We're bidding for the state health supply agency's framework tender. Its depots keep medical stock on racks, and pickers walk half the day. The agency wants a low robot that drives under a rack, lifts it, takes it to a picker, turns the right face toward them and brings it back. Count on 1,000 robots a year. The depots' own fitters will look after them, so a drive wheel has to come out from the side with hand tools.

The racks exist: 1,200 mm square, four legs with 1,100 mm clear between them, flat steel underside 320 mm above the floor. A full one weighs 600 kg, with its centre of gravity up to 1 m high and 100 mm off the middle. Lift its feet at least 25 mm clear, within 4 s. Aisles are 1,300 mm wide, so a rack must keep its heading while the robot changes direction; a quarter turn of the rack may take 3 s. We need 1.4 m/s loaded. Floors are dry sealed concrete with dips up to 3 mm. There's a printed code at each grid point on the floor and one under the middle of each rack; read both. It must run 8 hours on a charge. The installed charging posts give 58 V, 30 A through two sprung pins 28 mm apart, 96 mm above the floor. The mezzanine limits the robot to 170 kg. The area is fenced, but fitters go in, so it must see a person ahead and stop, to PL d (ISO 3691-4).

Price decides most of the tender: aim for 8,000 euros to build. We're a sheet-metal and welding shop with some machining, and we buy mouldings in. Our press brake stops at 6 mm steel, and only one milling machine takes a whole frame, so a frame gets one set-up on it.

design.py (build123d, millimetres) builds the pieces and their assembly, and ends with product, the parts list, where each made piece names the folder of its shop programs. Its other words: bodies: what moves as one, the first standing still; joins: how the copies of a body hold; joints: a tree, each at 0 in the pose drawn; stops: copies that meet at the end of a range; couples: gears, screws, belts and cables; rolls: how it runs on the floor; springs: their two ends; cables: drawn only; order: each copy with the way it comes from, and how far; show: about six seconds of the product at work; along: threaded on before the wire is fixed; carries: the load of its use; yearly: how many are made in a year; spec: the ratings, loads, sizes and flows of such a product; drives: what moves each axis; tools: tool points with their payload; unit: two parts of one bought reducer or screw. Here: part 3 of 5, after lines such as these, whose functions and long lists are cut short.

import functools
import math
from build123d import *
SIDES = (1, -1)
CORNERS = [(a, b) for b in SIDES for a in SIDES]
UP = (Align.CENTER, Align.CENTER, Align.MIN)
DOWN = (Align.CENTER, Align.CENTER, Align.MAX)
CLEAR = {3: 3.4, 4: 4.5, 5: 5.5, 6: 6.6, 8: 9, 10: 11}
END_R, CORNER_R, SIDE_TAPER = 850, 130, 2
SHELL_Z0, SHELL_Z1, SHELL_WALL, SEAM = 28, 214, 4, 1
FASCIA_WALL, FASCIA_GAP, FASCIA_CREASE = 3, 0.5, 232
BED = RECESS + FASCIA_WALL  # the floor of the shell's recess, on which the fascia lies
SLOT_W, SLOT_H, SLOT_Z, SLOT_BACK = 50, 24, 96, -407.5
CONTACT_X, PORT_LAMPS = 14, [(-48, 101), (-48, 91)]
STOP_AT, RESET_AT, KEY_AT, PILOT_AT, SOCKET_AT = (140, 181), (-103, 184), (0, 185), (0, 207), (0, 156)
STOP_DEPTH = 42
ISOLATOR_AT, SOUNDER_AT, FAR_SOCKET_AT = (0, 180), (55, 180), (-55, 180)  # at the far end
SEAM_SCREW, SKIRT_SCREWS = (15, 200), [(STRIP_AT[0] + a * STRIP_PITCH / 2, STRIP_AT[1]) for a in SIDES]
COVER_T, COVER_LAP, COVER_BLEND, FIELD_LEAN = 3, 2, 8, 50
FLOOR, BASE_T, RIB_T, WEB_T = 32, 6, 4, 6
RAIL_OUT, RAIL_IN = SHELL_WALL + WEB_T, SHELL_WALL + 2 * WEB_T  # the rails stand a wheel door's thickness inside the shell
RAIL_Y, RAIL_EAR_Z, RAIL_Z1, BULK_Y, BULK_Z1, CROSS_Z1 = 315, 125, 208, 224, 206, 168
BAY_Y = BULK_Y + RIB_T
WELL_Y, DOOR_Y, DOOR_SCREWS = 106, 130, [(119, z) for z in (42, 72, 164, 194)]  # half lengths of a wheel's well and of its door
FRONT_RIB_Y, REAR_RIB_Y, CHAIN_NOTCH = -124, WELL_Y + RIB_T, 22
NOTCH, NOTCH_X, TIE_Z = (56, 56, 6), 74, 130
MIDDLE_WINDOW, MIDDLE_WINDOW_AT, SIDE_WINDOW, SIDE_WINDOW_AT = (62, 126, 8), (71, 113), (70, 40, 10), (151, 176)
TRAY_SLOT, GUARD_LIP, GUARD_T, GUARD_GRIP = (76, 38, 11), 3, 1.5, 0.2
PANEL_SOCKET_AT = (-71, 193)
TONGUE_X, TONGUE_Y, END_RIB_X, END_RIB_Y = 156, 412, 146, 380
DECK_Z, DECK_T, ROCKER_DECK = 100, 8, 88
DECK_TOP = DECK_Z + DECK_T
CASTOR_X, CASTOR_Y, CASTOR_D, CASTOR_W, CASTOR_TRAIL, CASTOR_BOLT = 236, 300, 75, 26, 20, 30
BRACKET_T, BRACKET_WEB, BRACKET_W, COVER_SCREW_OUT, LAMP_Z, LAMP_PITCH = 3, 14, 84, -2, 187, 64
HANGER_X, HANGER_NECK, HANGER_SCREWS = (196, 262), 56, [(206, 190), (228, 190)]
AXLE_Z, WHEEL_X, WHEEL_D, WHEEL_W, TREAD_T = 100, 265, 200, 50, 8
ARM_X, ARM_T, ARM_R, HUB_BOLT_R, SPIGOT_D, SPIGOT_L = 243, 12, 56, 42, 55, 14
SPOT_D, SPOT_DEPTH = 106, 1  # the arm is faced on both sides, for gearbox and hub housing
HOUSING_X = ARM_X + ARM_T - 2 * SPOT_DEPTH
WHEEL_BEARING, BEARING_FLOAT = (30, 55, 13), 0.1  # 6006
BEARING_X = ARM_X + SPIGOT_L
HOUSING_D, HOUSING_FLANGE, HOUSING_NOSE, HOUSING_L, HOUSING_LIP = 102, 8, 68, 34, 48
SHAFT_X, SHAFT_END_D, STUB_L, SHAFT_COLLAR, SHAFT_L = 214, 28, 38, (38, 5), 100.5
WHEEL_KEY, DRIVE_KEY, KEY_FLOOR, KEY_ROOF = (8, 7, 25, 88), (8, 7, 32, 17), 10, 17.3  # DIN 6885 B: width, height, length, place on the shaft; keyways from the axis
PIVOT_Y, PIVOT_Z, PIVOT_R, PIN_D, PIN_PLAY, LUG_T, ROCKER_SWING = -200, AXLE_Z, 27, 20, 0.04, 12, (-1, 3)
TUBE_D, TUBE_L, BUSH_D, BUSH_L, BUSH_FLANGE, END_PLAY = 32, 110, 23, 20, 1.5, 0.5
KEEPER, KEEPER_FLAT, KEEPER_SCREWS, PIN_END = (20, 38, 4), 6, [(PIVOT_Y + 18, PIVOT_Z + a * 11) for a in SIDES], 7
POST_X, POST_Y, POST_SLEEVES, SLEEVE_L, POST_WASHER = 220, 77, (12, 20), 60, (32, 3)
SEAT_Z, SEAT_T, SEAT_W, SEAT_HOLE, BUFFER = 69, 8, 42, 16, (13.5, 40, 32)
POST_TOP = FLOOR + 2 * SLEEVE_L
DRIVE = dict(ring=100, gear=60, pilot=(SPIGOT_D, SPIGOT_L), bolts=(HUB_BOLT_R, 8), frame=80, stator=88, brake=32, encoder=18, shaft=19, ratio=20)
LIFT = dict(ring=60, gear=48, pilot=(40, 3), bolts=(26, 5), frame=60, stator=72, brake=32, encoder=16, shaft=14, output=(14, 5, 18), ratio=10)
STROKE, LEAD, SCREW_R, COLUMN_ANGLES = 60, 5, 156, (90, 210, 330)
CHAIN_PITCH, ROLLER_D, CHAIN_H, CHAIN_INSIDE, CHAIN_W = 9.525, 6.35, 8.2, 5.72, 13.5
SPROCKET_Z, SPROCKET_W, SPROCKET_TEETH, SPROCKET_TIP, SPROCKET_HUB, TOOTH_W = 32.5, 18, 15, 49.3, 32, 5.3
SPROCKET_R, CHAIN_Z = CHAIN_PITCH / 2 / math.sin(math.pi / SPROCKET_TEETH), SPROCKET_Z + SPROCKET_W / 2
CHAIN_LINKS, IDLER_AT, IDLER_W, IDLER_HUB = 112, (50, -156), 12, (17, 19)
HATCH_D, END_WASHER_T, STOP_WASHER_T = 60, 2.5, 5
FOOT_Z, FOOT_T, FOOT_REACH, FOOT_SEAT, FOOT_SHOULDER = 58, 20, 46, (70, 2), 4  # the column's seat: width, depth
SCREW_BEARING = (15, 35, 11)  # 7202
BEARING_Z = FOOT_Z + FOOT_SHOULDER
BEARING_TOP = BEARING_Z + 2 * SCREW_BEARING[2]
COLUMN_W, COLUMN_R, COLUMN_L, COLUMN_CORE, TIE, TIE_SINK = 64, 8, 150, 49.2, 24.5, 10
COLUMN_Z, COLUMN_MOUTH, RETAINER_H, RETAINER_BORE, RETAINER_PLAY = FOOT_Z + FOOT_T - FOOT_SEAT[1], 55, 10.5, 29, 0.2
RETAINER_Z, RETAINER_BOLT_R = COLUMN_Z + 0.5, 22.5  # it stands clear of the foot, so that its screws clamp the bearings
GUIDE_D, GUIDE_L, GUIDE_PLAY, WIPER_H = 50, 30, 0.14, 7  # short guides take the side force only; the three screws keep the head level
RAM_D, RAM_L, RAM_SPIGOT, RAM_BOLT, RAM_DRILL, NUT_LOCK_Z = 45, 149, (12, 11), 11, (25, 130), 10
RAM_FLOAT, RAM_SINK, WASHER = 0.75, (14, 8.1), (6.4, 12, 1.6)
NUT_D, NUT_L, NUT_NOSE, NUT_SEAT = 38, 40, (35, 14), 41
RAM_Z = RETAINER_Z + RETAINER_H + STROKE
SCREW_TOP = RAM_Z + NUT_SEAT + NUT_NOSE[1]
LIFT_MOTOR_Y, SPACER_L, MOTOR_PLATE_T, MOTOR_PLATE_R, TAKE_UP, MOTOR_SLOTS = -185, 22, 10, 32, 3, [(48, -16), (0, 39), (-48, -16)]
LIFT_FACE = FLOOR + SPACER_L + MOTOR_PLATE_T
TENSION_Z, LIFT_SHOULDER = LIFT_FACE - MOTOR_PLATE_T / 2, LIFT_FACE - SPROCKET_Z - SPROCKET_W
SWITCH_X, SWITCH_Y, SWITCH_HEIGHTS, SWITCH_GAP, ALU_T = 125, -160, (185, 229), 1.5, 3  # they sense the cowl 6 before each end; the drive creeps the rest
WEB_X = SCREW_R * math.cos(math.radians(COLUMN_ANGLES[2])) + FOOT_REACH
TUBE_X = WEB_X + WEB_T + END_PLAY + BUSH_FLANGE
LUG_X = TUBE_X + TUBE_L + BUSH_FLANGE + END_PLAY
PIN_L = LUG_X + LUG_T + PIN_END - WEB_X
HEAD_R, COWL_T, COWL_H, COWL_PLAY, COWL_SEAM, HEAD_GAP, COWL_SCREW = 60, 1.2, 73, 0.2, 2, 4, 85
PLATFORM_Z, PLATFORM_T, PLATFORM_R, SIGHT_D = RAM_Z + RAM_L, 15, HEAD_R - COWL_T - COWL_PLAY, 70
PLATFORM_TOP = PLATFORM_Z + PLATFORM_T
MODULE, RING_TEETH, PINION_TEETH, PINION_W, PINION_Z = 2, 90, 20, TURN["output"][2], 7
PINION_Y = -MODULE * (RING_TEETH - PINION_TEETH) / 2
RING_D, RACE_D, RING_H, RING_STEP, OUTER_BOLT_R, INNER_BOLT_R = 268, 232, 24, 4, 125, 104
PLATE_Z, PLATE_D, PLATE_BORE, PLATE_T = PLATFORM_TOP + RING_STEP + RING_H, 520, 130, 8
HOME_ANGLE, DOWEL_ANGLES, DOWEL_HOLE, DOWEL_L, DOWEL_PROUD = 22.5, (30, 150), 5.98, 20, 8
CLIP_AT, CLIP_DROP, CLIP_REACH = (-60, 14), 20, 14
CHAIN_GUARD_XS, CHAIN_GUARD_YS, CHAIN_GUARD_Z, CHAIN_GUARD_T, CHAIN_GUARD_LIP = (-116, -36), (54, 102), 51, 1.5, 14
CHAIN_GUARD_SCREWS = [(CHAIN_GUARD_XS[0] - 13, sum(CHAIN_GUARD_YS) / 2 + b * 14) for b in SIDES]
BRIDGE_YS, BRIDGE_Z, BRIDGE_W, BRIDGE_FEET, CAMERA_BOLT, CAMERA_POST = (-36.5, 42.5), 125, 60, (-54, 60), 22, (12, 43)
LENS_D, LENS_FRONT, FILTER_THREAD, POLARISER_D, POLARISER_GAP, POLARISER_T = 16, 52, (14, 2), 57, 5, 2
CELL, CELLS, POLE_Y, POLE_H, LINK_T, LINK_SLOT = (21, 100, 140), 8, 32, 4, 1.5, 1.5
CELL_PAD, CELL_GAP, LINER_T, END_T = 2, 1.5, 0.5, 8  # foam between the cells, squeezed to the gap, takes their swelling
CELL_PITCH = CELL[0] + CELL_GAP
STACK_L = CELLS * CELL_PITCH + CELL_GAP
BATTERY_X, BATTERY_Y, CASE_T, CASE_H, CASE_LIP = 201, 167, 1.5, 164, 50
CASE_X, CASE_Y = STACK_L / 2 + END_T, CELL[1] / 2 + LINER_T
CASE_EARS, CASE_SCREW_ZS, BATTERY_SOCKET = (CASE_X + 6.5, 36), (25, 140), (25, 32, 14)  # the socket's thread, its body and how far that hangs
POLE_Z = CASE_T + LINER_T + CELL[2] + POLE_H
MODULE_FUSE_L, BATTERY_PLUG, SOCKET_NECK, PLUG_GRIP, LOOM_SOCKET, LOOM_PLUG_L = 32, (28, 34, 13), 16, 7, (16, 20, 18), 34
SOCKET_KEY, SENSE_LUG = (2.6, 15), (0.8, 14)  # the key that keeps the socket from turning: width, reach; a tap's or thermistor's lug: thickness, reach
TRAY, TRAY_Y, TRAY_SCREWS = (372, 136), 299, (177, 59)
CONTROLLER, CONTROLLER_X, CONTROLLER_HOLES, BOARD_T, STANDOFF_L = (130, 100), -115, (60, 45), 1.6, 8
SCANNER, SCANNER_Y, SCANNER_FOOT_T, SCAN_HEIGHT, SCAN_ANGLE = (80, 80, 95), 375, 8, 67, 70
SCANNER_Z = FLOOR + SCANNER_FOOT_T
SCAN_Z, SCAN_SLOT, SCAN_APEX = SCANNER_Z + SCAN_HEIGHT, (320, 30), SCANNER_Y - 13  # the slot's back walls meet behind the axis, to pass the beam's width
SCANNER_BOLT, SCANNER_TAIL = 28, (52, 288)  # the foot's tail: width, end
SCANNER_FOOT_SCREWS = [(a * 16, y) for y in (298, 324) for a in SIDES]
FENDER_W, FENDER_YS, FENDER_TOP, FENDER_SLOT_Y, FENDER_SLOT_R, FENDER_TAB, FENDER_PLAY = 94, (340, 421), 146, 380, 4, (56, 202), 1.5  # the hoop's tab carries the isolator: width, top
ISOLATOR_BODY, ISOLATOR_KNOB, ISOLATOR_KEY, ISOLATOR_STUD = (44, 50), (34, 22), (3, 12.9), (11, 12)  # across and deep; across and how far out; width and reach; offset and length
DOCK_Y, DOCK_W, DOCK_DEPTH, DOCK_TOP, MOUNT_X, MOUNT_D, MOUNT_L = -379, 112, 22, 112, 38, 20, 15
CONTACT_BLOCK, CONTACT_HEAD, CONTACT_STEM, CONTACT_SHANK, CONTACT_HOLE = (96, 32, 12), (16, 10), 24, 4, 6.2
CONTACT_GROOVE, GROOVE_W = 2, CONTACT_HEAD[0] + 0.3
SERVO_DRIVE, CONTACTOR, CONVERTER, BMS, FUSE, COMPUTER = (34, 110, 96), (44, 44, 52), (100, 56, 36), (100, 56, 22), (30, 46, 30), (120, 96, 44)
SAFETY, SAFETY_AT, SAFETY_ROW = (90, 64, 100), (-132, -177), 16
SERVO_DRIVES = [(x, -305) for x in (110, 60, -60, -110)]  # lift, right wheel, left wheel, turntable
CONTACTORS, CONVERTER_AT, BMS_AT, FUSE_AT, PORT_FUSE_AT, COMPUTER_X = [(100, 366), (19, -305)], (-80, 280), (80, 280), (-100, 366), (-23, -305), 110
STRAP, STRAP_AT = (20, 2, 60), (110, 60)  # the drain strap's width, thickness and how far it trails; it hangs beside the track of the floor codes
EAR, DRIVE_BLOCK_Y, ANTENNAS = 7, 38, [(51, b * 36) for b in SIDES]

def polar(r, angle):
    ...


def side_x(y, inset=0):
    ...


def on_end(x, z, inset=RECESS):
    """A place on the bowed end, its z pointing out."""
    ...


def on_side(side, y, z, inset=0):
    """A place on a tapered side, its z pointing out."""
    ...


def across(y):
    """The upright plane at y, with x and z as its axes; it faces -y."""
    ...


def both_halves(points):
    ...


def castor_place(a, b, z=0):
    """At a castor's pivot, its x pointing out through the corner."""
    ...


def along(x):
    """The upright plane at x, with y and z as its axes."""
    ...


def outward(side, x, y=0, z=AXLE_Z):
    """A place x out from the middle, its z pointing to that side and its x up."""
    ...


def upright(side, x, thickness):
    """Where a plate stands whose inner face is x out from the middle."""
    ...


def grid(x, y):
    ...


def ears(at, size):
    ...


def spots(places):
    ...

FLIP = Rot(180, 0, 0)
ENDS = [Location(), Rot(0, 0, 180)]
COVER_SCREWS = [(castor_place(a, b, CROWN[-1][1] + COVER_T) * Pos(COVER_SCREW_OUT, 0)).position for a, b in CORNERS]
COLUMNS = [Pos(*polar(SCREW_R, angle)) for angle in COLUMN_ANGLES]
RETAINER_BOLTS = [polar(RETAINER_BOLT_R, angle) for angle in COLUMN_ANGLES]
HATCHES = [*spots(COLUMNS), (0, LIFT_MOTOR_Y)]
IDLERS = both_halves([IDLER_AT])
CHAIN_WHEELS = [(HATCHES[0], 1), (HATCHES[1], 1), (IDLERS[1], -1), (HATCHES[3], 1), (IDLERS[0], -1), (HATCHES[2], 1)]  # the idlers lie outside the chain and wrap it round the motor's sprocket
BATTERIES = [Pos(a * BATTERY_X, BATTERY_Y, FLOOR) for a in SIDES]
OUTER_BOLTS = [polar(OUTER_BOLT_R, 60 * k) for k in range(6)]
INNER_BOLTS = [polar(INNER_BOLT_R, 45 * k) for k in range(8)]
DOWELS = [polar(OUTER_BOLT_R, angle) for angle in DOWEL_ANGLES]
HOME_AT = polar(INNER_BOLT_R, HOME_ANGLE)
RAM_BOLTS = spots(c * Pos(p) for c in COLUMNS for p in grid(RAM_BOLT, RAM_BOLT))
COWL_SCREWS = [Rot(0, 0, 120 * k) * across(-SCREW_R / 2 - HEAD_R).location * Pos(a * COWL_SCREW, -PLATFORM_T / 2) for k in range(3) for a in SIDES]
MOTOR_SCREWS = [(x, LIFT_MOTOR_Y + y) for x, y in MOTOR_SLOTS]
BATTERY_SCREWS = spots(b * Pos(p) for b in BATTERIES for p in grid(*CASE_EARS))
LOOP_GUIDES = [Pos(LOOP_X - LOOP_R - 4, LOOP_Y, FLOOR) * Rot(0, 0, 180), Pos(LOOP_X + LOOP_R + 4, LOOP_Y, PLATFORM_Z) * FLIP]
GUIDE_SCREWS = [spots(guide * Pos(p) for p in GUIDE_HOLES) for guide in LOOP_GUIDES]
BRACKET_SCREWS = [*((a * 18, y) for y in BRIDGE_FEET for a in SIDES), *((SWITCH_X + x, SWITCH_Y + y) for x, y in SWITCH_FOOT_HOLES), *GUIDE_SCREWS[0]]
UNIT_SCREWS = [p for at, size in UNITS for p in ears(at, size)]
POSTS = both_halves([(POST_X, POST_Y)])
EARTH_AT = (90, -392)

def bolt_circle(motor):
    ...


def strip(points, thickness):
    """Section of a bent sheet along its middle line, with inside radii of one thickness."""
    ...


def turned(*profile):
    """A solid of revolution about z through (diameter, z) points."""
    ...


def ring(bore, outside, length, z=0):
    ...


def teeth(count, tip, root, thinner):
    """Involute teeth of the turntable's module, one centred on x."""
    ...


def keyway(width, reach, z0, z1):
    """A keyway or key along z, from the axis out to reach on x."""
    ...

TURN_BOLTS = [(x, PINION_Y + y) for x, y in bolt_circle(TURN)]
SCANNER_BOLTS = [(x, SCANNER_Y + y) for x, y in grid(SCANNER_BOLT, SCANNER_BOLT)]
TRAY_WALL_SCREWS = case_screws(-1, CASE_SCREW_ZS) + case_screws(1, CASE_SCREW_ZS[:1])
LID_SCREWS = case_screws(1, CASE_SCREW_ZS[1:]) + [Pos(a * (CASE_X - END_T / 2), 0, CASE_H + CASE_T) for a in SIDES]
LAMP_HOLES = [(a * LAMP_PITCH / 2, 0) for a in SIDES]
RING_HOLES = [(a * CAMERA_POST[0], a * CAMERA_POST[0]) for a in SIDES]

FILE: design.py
def make_castor_plate():
    with BuildPart() as part:
        with BuildSketch():
            RectangleRounded(80, 80, 10)
            Circle(15, mode=Mode.SUBTRACT)
            with Locations(*grid(CASTOR_BOLT, CASTOR_BOLT)):
                Circle(CLEAR[8] / 2, mode=Mode.SUBTRACT)
        extrude(amount=-10)
    return part.part


def make_castor_fork():
    """Its origin is on the floor under the swivel."""
    with BuildPart() as part:
        add(turned((0, DECK_Z - 1), (29.9, DECK_Z - 1), (29.9, DECK_Z - 10), (64, DECK_Z - 10), (64, DECK_Z - 21), (0, DECK_Z - 21)))
        with BuildSketch(Plane.YZ):
            Polygon((-30, DECK_Z - 20), (-CASTOR_TRAIL - 13, CASTOR_D / 2), (-CASTOR_TRAIL + 13, CASTOR_D / 2 - 4), (28, DECK_Z - 20), align=None)
            with Locations((-CASTOR_TRAIL, CASTOR_D / 2)):
                Circle(14)
                Circle(6.05, mode=Mode.SUBTRACT)
        extrude(amount=7, both=True)
    return part.part


TYRE_Z = 7.3 + CASTOR_W / 2


def make_castor_hub():
    # The castor's two wheels turn each by itself; they are drawn as one with their axle
    inner, outer = TYRE_Z - CASTOR_W / 2, TYRE_Z + CASTOR_W / 2
    half = [(12, inner), (56, inner), (56, TYRE_Z - 4), (60, TYRE_Z - 4), (60, TYRE_Z + 4), (56, TYRE_Z + 4), (56, outer), (46, outer), (44, outer - 5), (20, outer - 5), (20, outer - 1), (0, outer - 1)]
    return turned(*half, *((d, -z) for d, z in reversed(half)))


def make_castor_tyre():
    half = [(CASTOR_D, CASTOR_W / 2 - 2), (CASTOR_D - 4, CASTOR_W / 2), (56, CASTOR_W / 2), (56, 4), (60, 4)]
    return turned(*half, *((d, -z) for d, z in reversed(half)))


def gearbox(motor):
    """Ring gear and flanges; z = 0 is the mounting face, and the motor lies toward -z."""
    (pilot, long), depth = motor["pilot"], motor["gear"]
    with BuildPart() as part:
        add(turned((0, long), (pilot - 1, long), (pilot - 0.03, long - 0.5), (pilot - 0.03, 0), (motor["ring"], 0), (motor["ring"], 10 - depth), (0, 10 - depth)))
        with BuildSketch(Plane.XY.offset(-depth)):
            RectangleRounded(motor["frame"], motor["frame"], 6)
        extrude(amount=10)
        add(turned((0, long), (pilot - 7, long), (pilot - 7, -4), (0.7 * motor["ring"], -4), (0.7 * motor["ring"], 10 - depth), (motor["shaft"] + 0.1, 10 - depth), (motor["shaft"] + 0.1, -depth), (0, -depth)), mode=Mode.SUBTRACT)
        with Locations(*bolt_circle(motor)):
            Hole(motor["bolts"][1] / 2, 18)
    return part.part


def carrier(motor, shoulder=None):
    """Planet carrier: with a keyed shaft whose shoulder stands that far out, or else hollow for the wheel shaft."""
    neck, drum, back = motor["pilot"][0] - 7.1, 0.7 * motor["ring"] - 0.4, 10.3 - motor["gear"]
    inside = [(neck, -4.3), (drum, -4.3), (drum, back), (motor["shaft"] + 0.4, back), (motor["shaft"] + 0.4, back + 16), (0, back + 16)]
    with BuildPart() as part:
        if shoulder:
            d, key_width, long = motor["output"]
            end = shoulder + long - 0.5
            add(turned((0, end), (d - 1, end), (d - 0.03, end - 0.5), (d - 0.03, shoulder), (d + 5, shoulder), (d + 5, 2), (neck, 2), *inside))
            add(keyway(key_width - 0.03, d / 2 + 0.4 * key_width, shoulder + 1, end - 1))
            with Locations((0, 0, end)):
                Hole(2.5, 14)
        else:
            floor, top = SHAFT_X - ARM_X - 1, SHAFT_X + STUB_L - ARM_X - 1
            add(turned((0, floor), (SHAFT_END_D, floor), (SHAFT_END_D, top), (neck, top), *inside))
            add(keyway(DRIVE_KEY[0], KEY_ROOF, floor, top), mode=Mode.SUBTRACT)
    return part.part


def stator(motor):
    frame, z, long = motor["frame"], -motor["gear"], motor["stator"]
    with BuildPart() as part:
        with BuildSketch(Plane.XY.offset(z)):
            RectangleRounded(frame, frame, 6)
        extrude(amount=-8)
        with BuildSketch(Plane.XY.offset(z - 8)):
            Circle(frame / 2 - 1)
        extrude(amount=8 - long)
        with Locations((frame / 2 + 4, 0, z - long + 14)):  # power and brake plug
            Box(16, 20, 22)
        add(turned((0, z), (motor["shaft"] + 0.1, z), (motor["shaft"] + 0.1, z - 10), (0.56 * frame, z - 10), (0.56 * frame, z - long + 8), (motor["shaft"] + 0.1, z - long + 8), (motor["shaft"] + 0.1, z - long), (0, z - long)), mode=Mode.SUBTRACT)
    return part.part


def rotor(motor):
    """Shaft with the sun gear at its nose, the magnet drum and the brake disc."""
    d, z, drum, disc = motor["shaft"], -motor["gear"], 0.56 * motor["frame"] - 1, 0.7 * motor["frame"]
    back = z - motor["stator"]
    return turned((0, z + 25), (d, z + 25), (d, z - 10.3), (drum, z - 10.3), (drum, back + 8.3), (d, back + 8.3), (d, back - 5.2), (disc, back - 5.2), (disc, back - 8.8), (8, back - 8.8), (8, back - motor["brake"] - 6), (0, back - motor["brake"] - 6))


def brake(motor):
    z, d, disc = -motor["gear"] - motor["stator"], motor["frame"] - 2, 0.7 * motor["frame"] + 2
    return turned((motor["shaft"] + 2, z), (d, z), (d, z - motor["brake"]), (9, z - motor["brake"]), (9, z - 9), (disc, z - 9), (disc, z - 5), (motor["shaft"] + 2, z - 5))


def encoder(motor):
    z, d, long = -motor["gear"] - motor["stator"] - motor["brake"], motor["frame"] - 10, motor["encoder"]
    with BuildPart() as part:
        add(turned((9, z), (d, z), (d, z - long + 3), (d - 6, z - long), (0, z - long), (0, z - 7), (9, z - 7)))
        with Locations((d / 2 + 3, 0, z - 7)):  # plug; a wheel's encoder has a second one beside it, for the safety controller
            Box(12, 28 if motor is DRIVE else 14, 10)
    return part.part


def make_ball_screw():
    low, shoulder = SPROCKET_Z + 0.5, SPROCKET_Z + SPROCKET_W
    with BuildPart() as part:
        add(turned((5, low), (11.97, low), (11.97, shoulder), (15, shoulder), (15, BEARING_TOP), (20, BEARING_TOP), (20, SCREW_TOP), (8, SCREW_TOP), (8, SCREW_TOP - 18), (0, SCREW_TOP - 18), (0, low + 14), (5, low + 14)))
        add(keyway(3.97, 7.4, low + 1, shoulder - 1) - ring(0, 8, SPROCKET_W, SPROCKET_Z))
    return part.part


def make_ball_nut():
    with BuildPart() as part:
        add(turned((20.1, -NUT_L), (NUT_D, -NUT_L), (NUT_D, 0), (NUT_NOSE[0], 0), (NUT_NOSE[0], NUT_NOSE[1]), (20.1, NUT_NOSE[1])))
        with Locations(*((0, b * 14.5, -NUT_L) for b in SIDES)):  # for a pin spanner
            Cylinder(2, 5, align=UP, mode=Mode.SUBTRACT)
    return part.part


def make_wiper():
    return turned((RAM_D + 3, 0), (COLUMN_MOUTH + 0.1, 0), (COLUMN_MOUTH + 0.1, WIPER_H), (RAM_D - 0.4, WIPER_H), (RAM_D - 0.4, WIPER_H - 1), (RAM_D + 3, WIPER_H - 3))


def make_grease_nipple():
    """DIN 71412 A."""
    with BuildPart() as part:
        add(turned((0, -5.5), (6, -5.5), (6, 0), (4.5, 0), (4.5, 5), (6.5, 7), (6.5, 8), (4, 10), (0, 10)))
        with BuildSketch():
            RegularPolygon(3.5, 6, major_radius=False)
        extrude(amount=3)
    return part.part


def make_lock_nut():
    with BuildPart() as part:
        add(turned((15, 0), (21, 0), (25, -1.5), (25, -6), (15, -6)))
        with PolarLocations(12.5, 4):
            Box(3, 4, 6, align=DOWN, mode=Mode.SUBTRACT)
    return part.part


def sprocket(bore, width, key_size=None):
    """Its teeth lie about z = 0, with a roller's seat on x."""
    seat, flare = ROLLER_D / 2 + 0.15, math.radians(25)
    flank = [(-seat * math.sin(flare), seat * math.cos(flare)), (4, seat / math.cos(flare) + 4 * math.tan(flare))]
    with BuildPart() as part:
        with BuildSketch():
            Circle(SPROCKET_TIP / 2)
            with PolarLocations(SPROCKET_R, SPROCKET_TEETH):
                Circle(seat, mode=Mode.SUBTRACT)
                Polygon(*((x, -y) for x, y in flank), *flank[::-1], align=None, mode=Mode.SUBTRACT)
        extrude(amount=TOOTH_W / 2, both=True)
        Cylinder(SPROCKET_HUB / 2, width)
        Hole(bore / 2)
        if key_size:
            add(keyway(key_size[0], bore / 2 + key_size[1], -width, width), mode=Mode.SUBTRACT)
    return part.part


def make_idler_hub():
    """The inner ring of the idler's bearing, with a spacer on each side."""
    (d, high), low = IDLER_HUB, CHAIN_Z - FLOOR - IDLER_W / 2 - 0.2
    return turned((8.4, 0), (d + 5, 0), (d + 5, low), (d, low), (d, high - low), (d + 5, high - low), (d + 5, high), (8.4, high))


def chain_line(shift=0):
    """The chain's pitch line, anticlockwise, or the line that far outside it."""
    wheels = [(Vector(centre), side * SPROCKET_R + shift) for centre, side in CHAIN_WHEELS]
    runs = []
    for (a, ra), (b, rb) in zip(wheels, wheels[1:] + wheels[:1]):
        normal = (b - a).normalized().rotate(Axis.Z, math.degrees(math.asin((ra - rb) / (b - a).length)) - 90)
        runs.append((a + normal * ra, b + normal * rb))
    with BuildLine() as line:
        for (a, b), (c, _) in zip(runs, runs[1:] + runs[:1]):
            Line(a, b)
            TangentArc(b, c, tangent=b - a)
    return line.wire()


ROLLERS = chain_line().positions([k / CHAIN_LINKS for k in range(CHAIN_LINKS)])


def in_mesh(centre):
    """Where a sprocket stands, turned so that the rollers lie in its seats."""
    seated = [p - Vector(centre) for p in ROLLERS if (p - Vector(centre)).length < SPROCKET_R + 0.01]
    turns = [math.atan2(p.Y, p.X) * SPROCKET_TEETH for p in seated]
    return Location(centre, math.degrees(math.atan2(sum(map(math.sin, turns)), sum(map(math.cos, turns)))) / SPROCKET_TEETH)


def make_lift_chain():
    # The side plates of each side are drawn as one band
    with BuildPart() as part:
        with BuildSketch():
            add(Face(chain_line(CHAIN_H / 2), [chain_line(-CHAIN_H / 2)]))
        extrude(amount=CHAIN_W / 2, both=True)
        Box(4 * SCREW_R, 4 * SCREW_R, CHAIN_INSIDE, mode=Mode.SUBTRACT)
        with Locations(*ROLLERS):
            Cylinder(ROLLER_D / 2, CHAIN_INSIDE)
    return part.part


def make_slewing_outer_ring():
    d = RACE_D + 0.2
    with BuildPart() as part:
        add(turned((d, 0), (RING_D, 0), (RING_D, RING_H), (d, RING_H), (d, 18), (d + 8, 14), (d, 10)))
        with Locations(*OUTER_BOLTS):
            Hole(4)
        with Locations(*DOWELS):
            Cylinder(DOWEL_HOLE / 2, DOWEL_L - DOWEL_PROUD + 1, align=UP, mode=Mode.SUBTRACT)
    return part.part


def make_slewing_inner_ring():
    pitch = MODULE * RING_TEETH / 2
    with BuildPart() as part:
        add(turned((0, 0), (RACE_D, 0), (RACE_D, 10 - RING_STEP), (RACE_D + 8, 14 - RING_STEP), (RACE_D, 18 - RING_STEP), (RACE_D, RING_H), (0, RING_H)))
        extrude(teeth(RING_TEETH, pitch + 1.25 * MODULE, pitch - 0.9 * MODULE, -0.1), amount=RING_H, dir=(0, 0, 1), mode=Mode.SUBTRACT)
        with Locations(*INNER_BOLTS):
            Hole(4)
        with Locations(HOME_AT):
            Cylinder(2, 11, align=UP, mode=Mode.SUBTRACT)
    return part.part


def make_camera():
    """Looks along z; one ear has a plain hole and the other a thread, so that two screw together back to back."""
    with BuildPart() as part:
        with BuildSketch():
            RectangleRounded(2 * CAMERA_BOLT + 12, 32, 4)
            for a, d in ((1, CLEAR[4]), (-1, 4)):
                with Locations((a * CAMERA_BOLT, 0)):
                    Circle(d / 2, mode=Mode.SUBTRACT)
        extrude(amount=5)
        Box(32, 32, CAMERA_POST[1] - 8, align=UP)
        (thread, deep), front = FILTER_THREAD, LENS_FRONT
        add(turned((0, 30), (LENS_D, 30), (LENS_D, front), (thread, front), (thread, front - deep - 0.5), (11, front - 4), (0, front - 3)))
        with Locations(*RING_HOLES):
            Cylinder(3, CAMERA_POST[1], align=UP)
        with Locations(*((x, y, CAMERA_POST[1]) for x, y in RING_HOLES)):
            Hole(1.5, 9)
    return part.part


def make_lens_filter():
    thread, deep = FILTER_THREAD
    return turned((0, -deep), (thread, -deep), (thread, 0), (LENS_D, 0), (LENS_D, 3), (thread, 3), (thread, 2), (0, 2))


def make_scanner():
    """Its beam leaves the cone at SCAN_HEIGHT; the spine behind holds the cap."""
    (width, depth, high), low = SCANNER, SCAN_HEIGHT - SCAN_SLOT[1] / 2
    with BuildPart() as part:
        with BuildSketch():
            RectangleRounded(width, depth, 10)
        extrude(amount=low)
        add(turned((0, low), (62, low), (72, high - 12), (76, high - 12), (76, high - 2), (72, high), (0, high)))
        with BuildSketch():
            with Locations((0, -depth / 2)):
                RectangleRounded(width - 16, 22, 6, align=(Align.CENTER, Align.MIN))
        extrude(amount=high)
        with Locations(*(Pos(p) * FLIP for p in grid(SCANNER_BOLT, SCANNER_BOLT))):
            Hole(2.5, 10)
    return part.part


def make_isolator():
    """Goes through its panel from behind, z = 0 on the panel's back; its two studs stand on its back."""
    width, deep = ISOLATOR_BODY
    with BuildPart() as part:
        with BuildSketch():
            RectangleRounded(width, width, 5)
        extrude(amount=-deep)
        add(ring(0, 22, RIB_T + 7))
        Box(*ISOLATOR_KEY, RIB_T - 0.5, align=(Align.CENTER, Align.MIN, Align.MIN))
        with Locations(*((0, b * ISOLATOR_STUD[0], -deep) for b in SIDES)):  # the studs' boots
            Cylinder(8, ISOLATOR_STUD[1], align=DOWN)
    return part.part


def make_isolator_knob():
    (d, out), seat = ISOLATOR_KNOB, RIB_T + 7
    with BuildPart() as part:
        add(turned((0, seat), (d, seat), (d, seat + 3), (d - 2, seat + 4), (0, seat + 4)))
        with Locations((0, 0, seat + 4)):
            Box(8, d - 4, out + RIB_T - seat - 4, align=UP)
        with Locations(Pos(0, 0, out - 1) * Rot(0, 90, 0)):  # for a padlock
            Cylinder(3, d, mode=Mode.SUBTRACT)
    return part.part


def boxed(size, fins=0, sockets=()):
    """A cased unit on a flange with two ears, with cooling fins on one side and terminal blocks on top."""
    width, length, height = size
    with BuildPart() as part:
        with BuildSketch():
            RectangleRounded(width, length + 2 * EAR + 12, 4)
            with Locations(*ears((0, 0), size)):
                Circle(CLEAR[4] / 2, mode=Mode.SUBTRACT)
        extrude(amount=3)
        with BuildSketch():
            RectangleRounded(width, length, 3)
        extrude(amount=height)
        if fins:
            with Locations((width / 2, 0, 8)), GridLocations(0, (length - 12) / fins, 1, fins):
                Box(10, 0.6 * (length - 12) / fins, height, align=UP, mode=Mode.SUBTRACT)
        for x, y, wide, long in sockets:
            with Locations((x, y, height)):
                Box(wide, long, 8, align=UP)
    return part.part


def make_computer():
    with BuildPart() as part:
        add(boxed(COMPUTER, sockets=[(-35, 0, 16, 70)]))
        with Locations((10, 0, COMPUTER[2])), GridLocations(8, 0, 7, 1):
            Box(4, COMPUTER[1], 6, align=DOWN, mode=Mode.SUBTRACT)
        with Locations(*((x, y, COMPUTER[2]) for x, y in ANTENNAS)):
            Hole(3, 7)
    return part.part


def make_cell():
    with BuildPart() as part:
        with BuildSketch():
            RectangleRounded(*CELL[:2], 2)
        extrude(amount=CELL[2])
        chamfer(part.faces().sort_by(Axis.Z)[0].edges(), 1.2)
        with Locations(*((0, b * POLE_Y, CELL[2] + POLE_H) for b in SIDES)):
            Cylinder(7, POLE_H, align=DOWN)
            Hole(2, 9)
    return part.part

def lug(hole):
    with BuildPart() as part:
        with BuildSketch():
            Circle(hole)
            with Locations((10, 0)):
                Rectangle(20, 8)
            Circle(hole / 2 + 0.15, mode=Mode.SUBTRACT)
        extrude(amount=LINK_T)
    return part.part


def make_sense_lug():
    """A ring tongue whose sleeve holds a tap's fuse or a thermistor."""
    thick, reach = SENSE_LUG
    with BuildPart() as part:
        with BuildSketch():
            Circle(4)
            Rectangle(reach, 4, align=(Align.MIN, Align.CENTER))
            Circle(2.15, mode=Mode.SUBTRACT)
        extrude(amount=thick)
        with Locations((reach, 0, 0)):
            Box(reach - 6, 4, 3, align=(Align.MAX, Align.CENTER, Align.MIN))
    return part.part


def make_module_fuse():
    with BuildPart() as part:
        add(lug(4))
        with Locations((MODULE_FUSE_L, 0, LINK_T)):
            Box(MODULE_FUSE_L - 10, 12, 9, align=(Align.MAX, Align.CENTER, Align.CENTER))
    return part.part


def make_cell_liner():
    """Film round the stack, between the cells and the case."""
    with BuildPart() as part:
        with BuildSketch(Plane.YZ):
            with Locations((0, (CASE_H + CASE_T) / 2)):
                for inset, mode in ((0, Mode.ADD), (LINER_T, Mode.SUBTRACT)):
                    RectangleRounded(2 * (CASE_Y - inset), CASE_H - CASE_T - 2 * inset, CASE_T - inset, mode=mode)
        extrude(amount=STACK_L / 2 - 0.5, both=True)
        with Locations((0, 0, CASE_H)):
            Hole(BATTERY_SOCKET[1] / 2 + 0.5, 2)
    return part.part


def socket(thread, body, hang):
    """Goes through its panel from behind; the plug screws onto its neck, above the nut."""
    return turned((0, -hang), (body, -hang), (body, 0), (thread, 0), (thread, SOCKET_NECK), (0, SOCKET_NECK))


def make_battery_socket():
    with BuildPart() as part:
        add(socket(*BATTERY_SOCKET))
        add(keyway(*SOCKET_KEY, 0, CASE_T - 0.2))
    return part.part


def round_plug(thread, body, long):
    """The end of its socket's neck is z = 0."""
    return turned((0, 0), (thread, 0), (thread, -PLUG_GRIP), (body, -PLUG_GRIP), (body, long - 3), (body - 6, long), (0, long))


def make_battery_plug():
    with BuildPart() as part:
        add(round_plug(*BATTERY_SOCKET[:2], BATTERY_PLUG[2] + 2))
        with Locations((0, 0, 1)):
            Box(*BATTERY_PLUG, align=(Align.CENTER, Align.MIN, Align.MIN))
    return part.part


def make_contact_mount():
    deep = MOUNT_L / 2 - 0.5
    return turned((6, 0), (MOUNT_D, 0), (MOUNT_D, MOUNT_L), (6, MOUNT_L), (6, MOUNT_L - deep), (0, MOUNT_L - deep), (0, deep), (6, deep))


def edge_guard(opening, plate, open_top=False):
    """Channel strip whose lips grip the edge of an opening; the middle of the plate is z = 0."""
    width, height, radius = opening
    with BuildPart() as part:
        for inside, half, mode in ((-GUARD_T, plate / 2 + GUARD_T, Mode.ADD), (0, plate / 2 - GUARD_GRIP, Mode.SUBTRACT)):
            with BuildSketch():
                RectangleRounded(width + 2 * GUARD_LIP, height + 2 * GUARD_LIP, radius + GUARD_LIP)
                RectangleRounded(width + 2 * inside, height + 2 * inside, radius + inside, mode=Mode.SUBTRACT)
            extrude(amount=half, both=True, mode=mode)
        if open_top:
            split(bisect_by=Plane.XZ)
    return part.part


def make_hatch_plug():
    d = HATCH_D
    return turned((0, -2), (d + 6, -2), (d + 6, 0), (d, 0), (d, BASE_T), (d + 1.4, BASE_T), (d - 2, BASE_T + 1.2), (d - 4, BASE_T + 1.2), (d - 4, 0), (0, 0))


def make_drain_strap():
    """Trails on the floor and leads off the charge that the polyurethane wheels raise. Its origin is on the floor under its screw"""
    width, t, trail = STRAP
    high = FLOOR - BASE_T - t / 2
    with BuildPart() as part:
        with BuildSketch(Plane.YZ):
            add(strip([(width / 2, high), (-width / 2, high), (10 - trail, t / 2), (-trail, t / 2)], t))
        extrude(amount=width / 2, both=True)
        Hole(CLEAR[5] / 2)
    return part.part


def make_cable_clip():
    """Hangs from z = 0, with its screw at the origin."""
    with BuildPart() as part:
        with BuildSketch(across(-CLIP_REACH)):
            with Locations((0, -CLIP_DROP / 2)):
                Rectangle(10, CLIP_DROP)
            with Locations((0, -CLIP_DROP)):
                Circle(12)
                Circle(10, mode=Mode.SUBTRACT)
        extrude(amount=4, both=True)
        with Locations((0, 7, 0)):
            Box(10, CLIP_REACH + 7, 4, align=(Align.CENTER, Align.MAX, Align.MAX))
        Hole(CLEAR[4] / 2)
    return part.part


def make_stop_collar():
    return turned((0, -STOP_DEPTH), (19, -STOP_DEPTH), (19, -18), (22, -18), (22, 0), (43, 0), (43, 4), (36, 8), (0, 8))


def make_stop_head():
    with BuildPart() as part:
        add(turned((0, 8), (24, 8), (24, 14), (39, 14), (39, 27), (0, 28.5)))
        fillet(part.edges().filter_by(GeomType.CIRCLE).sort_by(Axis.Z)[-1], 4)
    return part.part


def make_key_plate():
    with BuildPart() as part:
        with BuildSketch():
            RectangleRounded(29, 34, 5)
        extrude(amount=2)
        add(ring(0, 16, 22, -22))
    return part.part


def make_key_knob():
    with BuildPart() as part:
        add(turned((0, 2), (18, 2), (16, 7), (0, 7)))
        with Locations((0, 0, 7)):
            Box(4, 15, 6, align=UP)
    return part.part


def panel_part(barrel, face, proud):
    """A button, sounder or capped socket with a threaded barrel."""
    return turned((0, -22), (barrel, -22), (barrel, 0), (face, 0), (face, proud - 1.5), (face - 3, proud), (0, proud))


def make_led():
    with BuildPart() as part:
        add(turned((0, 0), (5.8, 0), (5.8, 1), (5, 1), (5, 6.1), (0, 6.1)))
        with Locations((0, 0, 6.1)):
            Sphere(2.5)
        Box(3, 0.5, 4, align=DOWN)
    return part.part


# ---------------------------------------------------------------- where each copy stands


def at(z, points):
    return [Pos(x, y, z) for x, y in points]


def on(frames, *places):
    return [frame * place for frame in frames for place in places]


def axles(x):
    return [outward(a, x) for a in SIDES]


def pivots(x):
    return [outward(a, x, PIVOT_Y, PIVOT_Z) for a in SIDES]


def from_behind(x, y, z):
    """On the charging end, its z pointing into the robot."""
    return Pos(x, y, z) * Rot(-90, 0, 0)


def behind_fascia(where, radius):
    return on_end(*where) * Pos(0, 0, -FASCIA_WALL - radius**2 / (2 * (END_R - BED)))


def rail_place(a, b):
    along_side = Vector(polar(1, 90 + a * SIDE_TAPER)).X, b * math.cos(math.radians(SIDE_TAPER))
    return Plane((a * side_x(0, RAIL_OUT + WEB_T / 2), 0, 0), x_dir=along_side, z_dir=Vector(along_side).cross(Vector(0, 0, 1))).location


HOME = [Location()]
BULKHEADS = [across(-BULK_Y).location, across(BAY_Y).location]
LOOM_SOCKETS = [across(-BULK_Y).location * Pos(PANEL_SOCKET_AT), from_behind(PANEL_SOCKET_AT[0], BULK_Y, PANEL_SOCKET_AT[1])]
SKIRTS = [on_side(a, b * y, z) for a, b in CORNERS for y, z in SKIRT_SCREWS]
CASTORS = [Pos(a * CASTOR_X, b * CASTOR_Y) for a, b in CORNERS]
CASTOR_HUBS = on(CASTORS, outward(1, 0, -CASTOR_TRAIL, CASTOR_D / 2))
BRACKETS, ROCKER_DECKS = [castor_place(a, 1, DECK_TOP) for a in SIDES], on(CASTORS[2:], Pos(0, 0, DECK_TOP))
CASTOR_HOLES = grid(CASTOR_BOLT, CASTOR_BOLT)
LAMPS = [castor_place(a, b) * along(BRACKET_WEB - BRACKET_T / 2).location * Pos(0, LAMP_Z) for a, b in CORNERS]
HANGER_HOLES = [(a * x, z) for a in SIDES for x, z in HANGER_SCREWS]
BALL_SCREWS, MOTOR_SHAFT = [in_mesh(p) for p in spots(COLUMNS)], [in_mesh((0, LIFT_MOTOR_Y))]
LIFT_MOTOR = [Pos(0, LIFT_MOTOR_Y, LIFT_FACE) * FLIP]
TURN_MOTOR = [Pos(0, PINION_Y, PLATFORM_Z) * Rot(0, 0, 180)]
PINION_SHAFT = on(TURN_MOTOR, Rot(0, 0, 180 / PINION_TEETH))
SHAFT_ENDS = [*on(at(SPROCKET_Z, HATCHES), FLIP), *on(TURN_MOTOR, Pos(0, 0, PINION_Z + PINION_W))]
CAMERAS = [Pos(0, 0, BRIDGE_Z), Pos(0, 0, BRIDGE_Z - ALU_T) * Rot(0, 180, 0)]
SWITCHES = [from_behind(SWITCH_X, -SCREW_R / 2 - HEAD_R - SWITCH_GAP, z) for z in SWITCH_HEIGHTS] + [Pos(*HOME_AT, PLATFORM_TOP)]
SWITCH_NUTS = [[from_behind(SWITCH_X, SWITCH_Y, z) * turn * Pos(0, 0, ALU_T / 2) for turn in (Location(), FLIP)] for z in SWITCH_HEIGHTS]
CELL_XS = [CELL_PITCH * (k - (CELLS - 1) / 2) for k in range(CELLS)]
BATTERY_SOCKETS = on(BATTERIES, Pos(0, 0, CASE_H))
# Poles of a module, as (cell, side), and the way that a lug on them points. The nine taps: both ends of the string and each link. The two thermistors lie on links too.
TAPS = {(0, 1): -120, **{(k + (k > 3), -((-1) ** k)): 90 * (-1) ** k for k in range(CELLS - 1)}, (CELLS - 1, 1): -60}
THERMISTORS = {(1, -1): 90, (5, 1): -90}
sense_lugs = lambda poles: on(BATTERIES, *(Location((CELL_XS[k], b * POLE_Y, POLE_Z + LINK_T), turn) for (k, b), turn in poles.items()))
ISOLATOR = Plane((0, FENDER_YS[1] - RIB_T, ISOLATOR_AT[1]), x_dir=(-1, 0, 0), z_dir=(0, 1, 0)).location
SOCKETS_AT = (SOCKET_AT, FAR_SOCKET_AT)
TRAY_TOP = DECK_TOP + ALU_T
CONTROLLER_AT = Pos(CONTROLLER_X, TRAY_Y, DECK_TOP + STANDOFF_L)
MOUNTS = [across(DOCK_Y).location * Pos(a * MOUNT_X, SLOT_Z) for a in SIDES]
CONTACTS, BLOCK_FACE = [across(DOCK_Y - MOUNT_L).location * Pos(a * CONTACT_X, SLOT_Z) for a in SIDES], CONTACT_BLOCK[2] - CONTACT_GROOVE
BOARD_HOLES = [*on(LAMPS, *at(STANDOFF_L, LAMP_HOLES)), *on([CONTROLLER_AT], *at(0, grid(*CONTROLLER_HOLES)))]
POLARISER_Z = CAMERA_POST[1] + BOARD_T + POLARISER_GAP

PLACES = {
    # chassis
    "Base plate": [Pos(0, 0, FLOOR - BASE_T)],
    "Side rail": [rail_place(a, b) for a, b in CORNERS],
    "Slotted bulkhead": BULKHEADS[:1],
    "Bulkhead": BULKHEADS[1:],
    "Front rib": [across(FRONT_RIB_Y).location],
    "Rear rib": [across(REAR_RIB_Y).location],
    "Pivot web": [upright(a, WEB_X, WEB_T) for a in SIDES],
    "Bridge foot": on(COLUMNS[:1], Pos(0, 0, FOOT_Z)),
    "Column foot": on(COLUMNS[1:], Pos(0, 0, FOOT_Z)),
    "End rib": on(ENDS, *(upright(a, END_RIB_X, RIB_T) for a in SIDES)),
    "Castor deck": [Pos(0, 0, DECK_Z), Pos(0, 0, DECK_TOP) * Rot(0, 180, 0)],
    "Pivot lug": [upright(a, LUG_X, LUG_T) for a in SIDES],
    "Dock bracket": [Pos(0, 0, FLOOR)],
    "Scanner guard": HOME,
    "Guard hoop": HOME,
    "Skirt standoff": on(SKIRTS, Pos(0, 0, -RAIL_IN)),
    "Wheel door": ENDS,
    "Door screw": [on_side(a, b * y, z, SHELL_WALL) for a in SIDES for b in SIDES for y, z in DOOR_SCREWS],
    "Castor plate": on(BRACKETS + ROCKER_DECKS, Pos(0, 0, -DECK_T)),
    "Castor fork": CASTORS,
    "Castor hub": CASTOR_HUBS,
    "Castor tyre": on(CASTOR_HUBS, *(Pos(0, 0, a * TYRE_Z) for a in SIDES)),
    "Castor screw": on(BRACKETS, *(Pos(x, y, BRACKET_T * (x > 0)) for x, y in CASTOR_HOLES)) + on(ROCKER_DECKS, *at(0, CASTOR_HOLES)),
    "Castor nut": on(BRACKETS + ROCKER_DECKS, *(Pos(x, y, -DECK_T - 10) * FLIP * Rot(0, 0, 45 * x / y + 90) for x, y in CASTOR_HOLES)),
    "Lamp bracket": BRACKETS,
    "Right lamp hanger": HOME,
    "Left lamp hanger": HOME,
    "Hanger nut": [across(-BAY_Y - BRACKET_T).location * Pos(p) for p in HANGER_HOLES],
    "Hanger screw": [from_behind(x, -BULK_Y, z) for x, z in HANGER_HOLES],
    "Cover nut": [Pos(p.X, p.Y, p.Z - COVER_T - BRACKET_T) * FLIP for p in COVER_SCREWS],
    "Standoff": [*on(LAMPS, *at(0, LAMP_HOLES)), *on([CONTROLLER_AT], *at(-STANDOFF_L, grid(*CONTROLLER_HOLES)))],
    "Lamp board": on(LAMPS, Pos(0, 0, STANDOFF_L)),
    "Board screw": on(BOARD_HOLES, Pos(0, 0, BOARD_T)),
    # wheel drives
    "Rocker arm": [upright(a, ARM_X - SPOT_DEPTH, ARM_T) for a in SIDES],
    "Rocker tube": pivots(TUBE_X),
    "Rocker deck": on(ROCKER_DECKS, Pos(0, 0, -DECK_T)),
    "Spring seat": [end * Pos(POST_X, a * POST_Y, SEAT_Z) for a, end in zip(SIDES, ENDS)],
    "Pivot bush": on(pivots(TUBE_X), FLIP, Pos(0, 0, TUBE_L)),
    "Pivot pin": [pin * Rot(0, 0, -90 * a) for a, pin in zip(SIDES, pivots(WEB_X + PIN_L))],
    "Pin keeper": [upright(a, LUG_X + LUG_T, KEEPER[2]) for a in SIDES],
    "Keeper screw": [outward(a, LUG_X + LUG_T + KEEPER[2], y, z) for a in SIDES for y, z in KEEPER_SCREWS],
    "Rocker buffer": at(FLOOR, POSTS),
    "Lower sleeve": at(FLOOR, POSTS),
    "Upper sleeve": at(FLOOR + SLEEVE_L, POSTS),
    "Wheel spring": at(SEAT_Z + SEAT_T, POSTS),
    "Post washer": at(POST_TOP, POSTS),
    "Post screw": at(POST_TOP + POST_WASHER[1], POSTS),
    **{f"Drive {part}": axles(ARM_X) for part in ("gearbox", "carrier", "stator", "rotor", "brake", "encoder")},
    "Hub housing": axles(HOUSING_X),
    "Hub screw": on(axles(HOUSING_X), *at(HOUSING_FLANGE, bolt_circle(DRIVE))),
    **{f"Wheel bearing {race} ring": on(axles(BEARING_X), Pos(0, 0, 0), Pos(0, 0, WHEEL_BEARING[2])) for race in ("inner", "outer")},
    "Wheel shaft": axles(SHAFT_X),
    "Drive key": on(axles(SHAFT_X), Pos(KEY_FLOOR, 0, DRIVE_KEY[3])),
    "Wheel key": on(axles(SHAFT_X), Pos(KEY_FLOOR, 0, WHEEL_KEY[3])),
    "Wheel spacer": axles(BEARING_X + 2 * WHEEL_BEARING[2]),
    "Wheel hub": axles(WHEEL_X),
    "Tread": axles(WHEEL_X),
    "Wheel washer": axles(WHEEL_X + WHEEL_W),
    "Wheel bolt": axles(WHEEL_X + WHEEL_W + 3),
    # lift
    **{f"Screw bearing {race} ring": on(COLUMNS, *(Pos(0, 0, BEARING_TOP - k * SCREW_BEARING[2]) for k in (1, 2))) for race in ("inner", "outer")},
    "Lock nut": on(COLUMNS, Pos(0, 0, BEARING_Z)),
    "Bearing retainer": on(COLUMNS, Pos(0, 0, RETAINER_Z)),
    "Retainer screw": on(on(COLUMNS, *at(FOOT_Z, RETAINER_BOLTS)), FLIP),
    "Column": on(COLUMNS, Pos(0, 0, COLUMN_Z)),
    "Guide bush": on(COLUMNS, Pos(0, 0, COLUMN_Z + COLUMN_L - WIPER_H - GUIDE_L)),
    "Wiper": on(COLUMNS, Pos(0, 0, COLUMN_Z + COLUMN_L - WIPER_H)),
    "Tie screw": on(COLUMNS, *at(COLUMN_Z + COLUMN_L - TIE_SINK, grid(TIE, TIE))),
    "Ball screw": BALL_SCREWS,
    "Ball nut": on(COLUMNS, Pos(0, 0, RAM_Z + NUT_SEAT)),
    "Nut set screw": on(COLUMNS, outward(1, NUT_D / 2 + 4, 0, RAM_Z + NUT_LOCK_Z)),
    "Stop washer": on(COLUMNS, Pos(0, 0, SCREW_TOP)),
    "Stop screw": on(COLUMNS, Pos(0, 0, SCREW_TOP + STOP_WASHER_T)),
    "Ram": on(COLUMNS, Pos(0, 0, RAM_Z)),
    "Grease nipple": on(COLUMNS, Pos(0, 0, PLATFORM_Z + RAM_SPIGOT[1])),
    "Screw sprocket": on(BALL_SCREWS, Pos(0, 0, CHAIN_Z)),
    "Motor sprocket": on(MOTOR_SHAFT, Pos(0, 0, CHAIN_Z)),
    "Idler sprocket": [in_mesh(p) * Pos(0, 0, CHAIN_Z) for p in IDLERS],
    "Idler hub": at(FLOOR, IDLERS),
    "Idler screw": at(FLOOR + IDLER_HUB[1], IDLERS),
    "Shaft end washer": SHAFT_ENDS[:-1],
    "Shaft end screw": on(SHAFT_ENDS, Pos(0, 0, END_WASHER_T)),
    "Lift chain": [Pos(0, 0, CHAIN_Z)],
    **{f"Lift {part}": LIFT_MOTOR for part in ("gearbox", "stator", "rotor", "brake", "encoder")},
    "Lift carrier": on(MOTOR_SHAFT, Pos(0, 0, LIFT_FACE) * FLIP),
    "Motor plate": [Pos(0, LIFT_MOTOR_Y, FLOOR + SPACER_L)],
    "Lift gearbox screw": on(LIFT_MOTOR, *at(MOTOR_PLATE_T, bolt_circle(LIFT))),
    "Spacer": at(FLOOR, MOTOR_SCREWS),
    "Washer": at(LIFT_FACE, MOTOR_SCREWS),
    "Motor plate screw": at(LIFT_FACE + WASHER[2], MOTOR_SCREWS),
    "Tension screw": [across(-BAY_Y).location * Pos(0, TENSION_Z)],
    "Hatch plug": at(FLOOR - BASE_T, HATCHES),
    "Loop guide": LOOP_GUIDES,
    "Guide screw": on(at(PLATFORM_Z - ALU_T, GUIDE_SCREWS[1]), FLIP),
    "Chain guard": HOME,
    "Chain guard screw": at(FLOOR + CHAIN_GUARD_T, CHAIN_GUARD_SCREWS),
    "Switch bracket": [Pos(SWITCH_X, SWITCH_Y, FLOOR)],
    "Lift safety switch": SWITCHES[:1],
    "Safety switch nut": SWITCH_NUTS[0],
    "Proximity switch": SWITCHES[1:],
    "Switch nut": [*SWITCH_NUTS[1], Pos(*HOME_AT, PLATFORM_Z) * FLIP],
    # lift head and turntable
    "Lift platform": [Pos(0, 0, PLATFORM_TOP)],
    "Ram washer": at(PLATFORM_TOP - RAM_SINK[1], RAM_BOLTS),
    "Ram screw": at(PLATFORM_TOP - RAM_SINK[1] + WASHER[2], RAM_BOLTS),
    "Cowl": [Pos(0, 0, PLATFORM_TOP)],
    "Cowl screw": on([Pos(0, 0, PLATFORM_TOP)], *COWL_SCREWS),
    **{f"Turn {part}": TURN_MOTOR for part in ("gearbox", "stator", "rotor", "brake", "encoder")},
    "Turn carrier": PINION_SHAFT,
    "Turn gearbox screw": at(PLATFORM_TOP - 6.5, TURN_BOLTS),
    "Pinion": on(PINION_SHAFT, Pos(0, 0, PINION_Z)),
    "Pinion washer": SHAFT_ENDS[-1:],
    "Dowel": at(PLATFORM_TOP - DOWEL_PROUD, DOWELS),
    "Slewing outer ring": [Pos(0, 0, PLATFORM_TOP)],
    "Slewing inner ring": [Pos(0, 0, PLATFORM_TOP + RING_STEP)],
    "Ring bolt": on(at(PLATFORM_Z, OUTER_BOLTS), FLIP),
    "Home flag": [Pos(*HOME_AT, PLATFORM_TOP + RING_STEP) * FLIP],
    "Load plate": [Pos(0, 0, PLATE_Z)],
    "Plate screw": at(PLATE_Z + PLATE_T, INNER_BOLTS),
    "Grip pad": [Pos(0, 0, PLATE_Z + PLATE_T)],
    # electrics
    "Camera bridge": [Pos(0, 0, FLOOR)],
    "Bracket screw": at(FLOOR + ALU_T, BRACKET_SCREWS),
    "Camera": CAMERAS,
    "Camera screw": on(CAMERAS, Pos(CAMERA_BOLT, 0, 5)),
    "Ring light": on(CAMERAS, Pos(0, 0, CAMERA_POST[1])),
    "Light spacer": on(CAMERAS, *at(POLARISER_Z - POLARISER_GAP, RING_HOLES)),
    "Light polariser": on(CAMERAS, Pos(0, 0, POLARISER_Z)),
    "Light screw": on(CAMERAS, *at(POLARISER_Z + POLARISER_T, RING_HOLES)),
    "Lens filter": on(CAMERAS, Pos(0, 0, LENS_FRONT)),
    "Floor window": [Pos(0, 0, FLOOR)],
    "Rack window": [Pos(0, 0, PLATE_Z + PLATE_T)],
    "Scanner foot": [Pos(0, 0, FLOOR)],
    "Laser scanner": [Pos(0, SCANNER_Y, SCANNER_Z)],
    "Scanner screw": on(at(FLOOR, SCANNER_BOLTS), FLIP),
    "Scanner foot screw": at(SCANNER_Z, SCANNER_FOOT_SCREWS),
    "Isolator": [ISOLATOR],
    "Isolator nut": [ISOLATOR * Pos(0, 0, RIB_T)],
    "Isolator knob": [ISOLATOR],
    "Battery tray": BATTERIES,
    "Battery lid": BATTERIES,
    "Battery end": on(BATTERIES, *(upright(a, STACK_L / 2, END_T) for a in SIDES[::-1])),
    "Cell liner": BATTERIES,
    "Cell": on(BATTERIES, *(Pos(x, 0, CASE_T + LINER_T) for x in CELL_XS)),
    "Cell pad": on(BATTERIES, *(along(CELL_PITCH * (k - CELLS / 2) - CELL_PAD / 2).location * Pos(0, POLE_Z - POLE_H - CELL[2] / 2) for k in range(CELLS + 1))),
    "Cell link": on(BATTERIES, *(Pos(x + CELL_PITCH / 2, -POLE_Y * (-1) ** k, POLE_Z) for k, x in enumerate(CELL_XS[:-1]))),
    "Module fuse": on(BATTERIES, Location((CELL_XS[0], POLE_Y, POLE_Z), -60)),
    "Battery lug": on(BATTERIES, Location((CELL_XS[-1], POLE_Y, POLE_Z), -120)),
    "Tap lug": sense_lugs(TAPS),
    "Thermistor": sense_lugs(THERMISTORS),
    "Cell screw": on(BATTERIES, *(Pos(x, b * POLE_Y, POLE_Z + LINK_T + SENSE_LUG[0] * ((k, b) in TAPS | THERMISTORS)) for k, x in enumerate(CELL_XS) for b in SIDES)),
    "Battery socket": BATTERY_SOCKETS,
    "Battery socket nut": on(BATTERY_SOCKETS, Pos(0, 0, CASE_T)),
    "Battery plug": on(BATTERY_SOCKETS, Pos(0, 0, SOCKET_NECK)),
    "Battery lid screw": on(BATTERIES, *TRAY_WALL_SCREWS, *LID_SCREWS),
    "Clinch nut": on(at(DECK_TOP, ears((COMPUTER_X, TRAY_Y), COMPUTER)), FLIP),
    "Battery screw": at(FLOOR + CASE_T, BATTERY_SCREWS),
    "Servo drive": at(FLOOR, SERVO_DRIVES),
    "Contactor": at(FLOOR, CONTACTORS),
    "Converter": at(FLOOR, [CONVERTER_AT]),
    "Battery manager": at(FLOOR, [BMS_AT]),
    "Main fuse": at(FLOOR, [FUSE_AT]),
    "Port fuse": at(FLOOR, [PORT_FUSE_AT]),
    "Safety controller": at(FLOOR, [SAFETY_AT]),
    "Loom socket": LOOM_SOCKETS,
    "Loom socket nut": on(LOOM_SOCKETS, Pos(0, 0, RIB_T)),
    "Loom plug": on(LOOM_SOCKETS, Pos(0, 0, SOCKET_NECK)),
    "Contact mount": MOUNTS,
    "Mount screw": on(MOUNTS, Pos(0, 0, -RIB_T) * FLIP),
    "Contact block": [across(DOCK_Y - MOUNT_L).location * Pos(0, SLOT_Z)],
    "Block screw": on(MOUNTS, Pos(0, 0, MOUNT_L + BLOCK_FACE)),
    "Charge contact": on(CONTACTS, Pos(0, 0, BLOCK_FACE)),
    "Contact lug": on(CONTACTS, Pos(0, 0, -5.2) * FLIP * Rot(0, 0, -90)),  # between two nuts, so that no plastic lies in the joint
    "Contact nut": on(CONTACTS, *(Pos(0, 0, -z) * FLIP for z in (0, 5.2 + LINK_T))),
    "Unit screw": [*at(FLOOR + 3, UNIT_SCREWS), *at(TRAY_TOP + 3, ears((COMPUTER_X, TRAY_Y), COMPUTER))],
    "Earth lug": at(FLOOR, [EARTH_AT]),
    "Earth screw": at(FLOOR + LINK_T, [EARTH_AT]),
    "Drain strap": at(0, [STRAP_AT]),
    "Strap screw": on(at(FLOOR - BASE_T - STRAP[1], [STRAP_AT]), FLIP),
    "Electronics tray": [Pos(0, TRAY_Y, DECK_TOP)],
    "Tray screw": at(TRAY_TOP, [(x, TRAY_Y + y) for x, y in grid(*TRAY_SCREWS)]),
    "Computer": [Pos(COMPUTER_X, TRAY_Y, TRAY_TOP)],
    "Antenna": at(TRAY_TOP + COMPUTER[2], [(COMPUTER_X + x, TRAY_Y + y) for x, y in ANTENNAS]),
    "Controller board": [CONTROLLER_AT],
    "Front notch guard": [across(FRONT_RIB_Y - WEB_T / 2).location * Pos(a * NOTCH_X, CROSS_Z1) for a in SIDES],
    "Notch guard": [across(REAR_RIB_Y - RIB_T / 2).location * Pos(a * NOTCH_X, CROSS_Z1) for a in SIDES],
    "Middle window guard": on(BULKHEADS, *at(RIB_T / 2, both_halves([MIDDLE_WINDOW_AT]))),
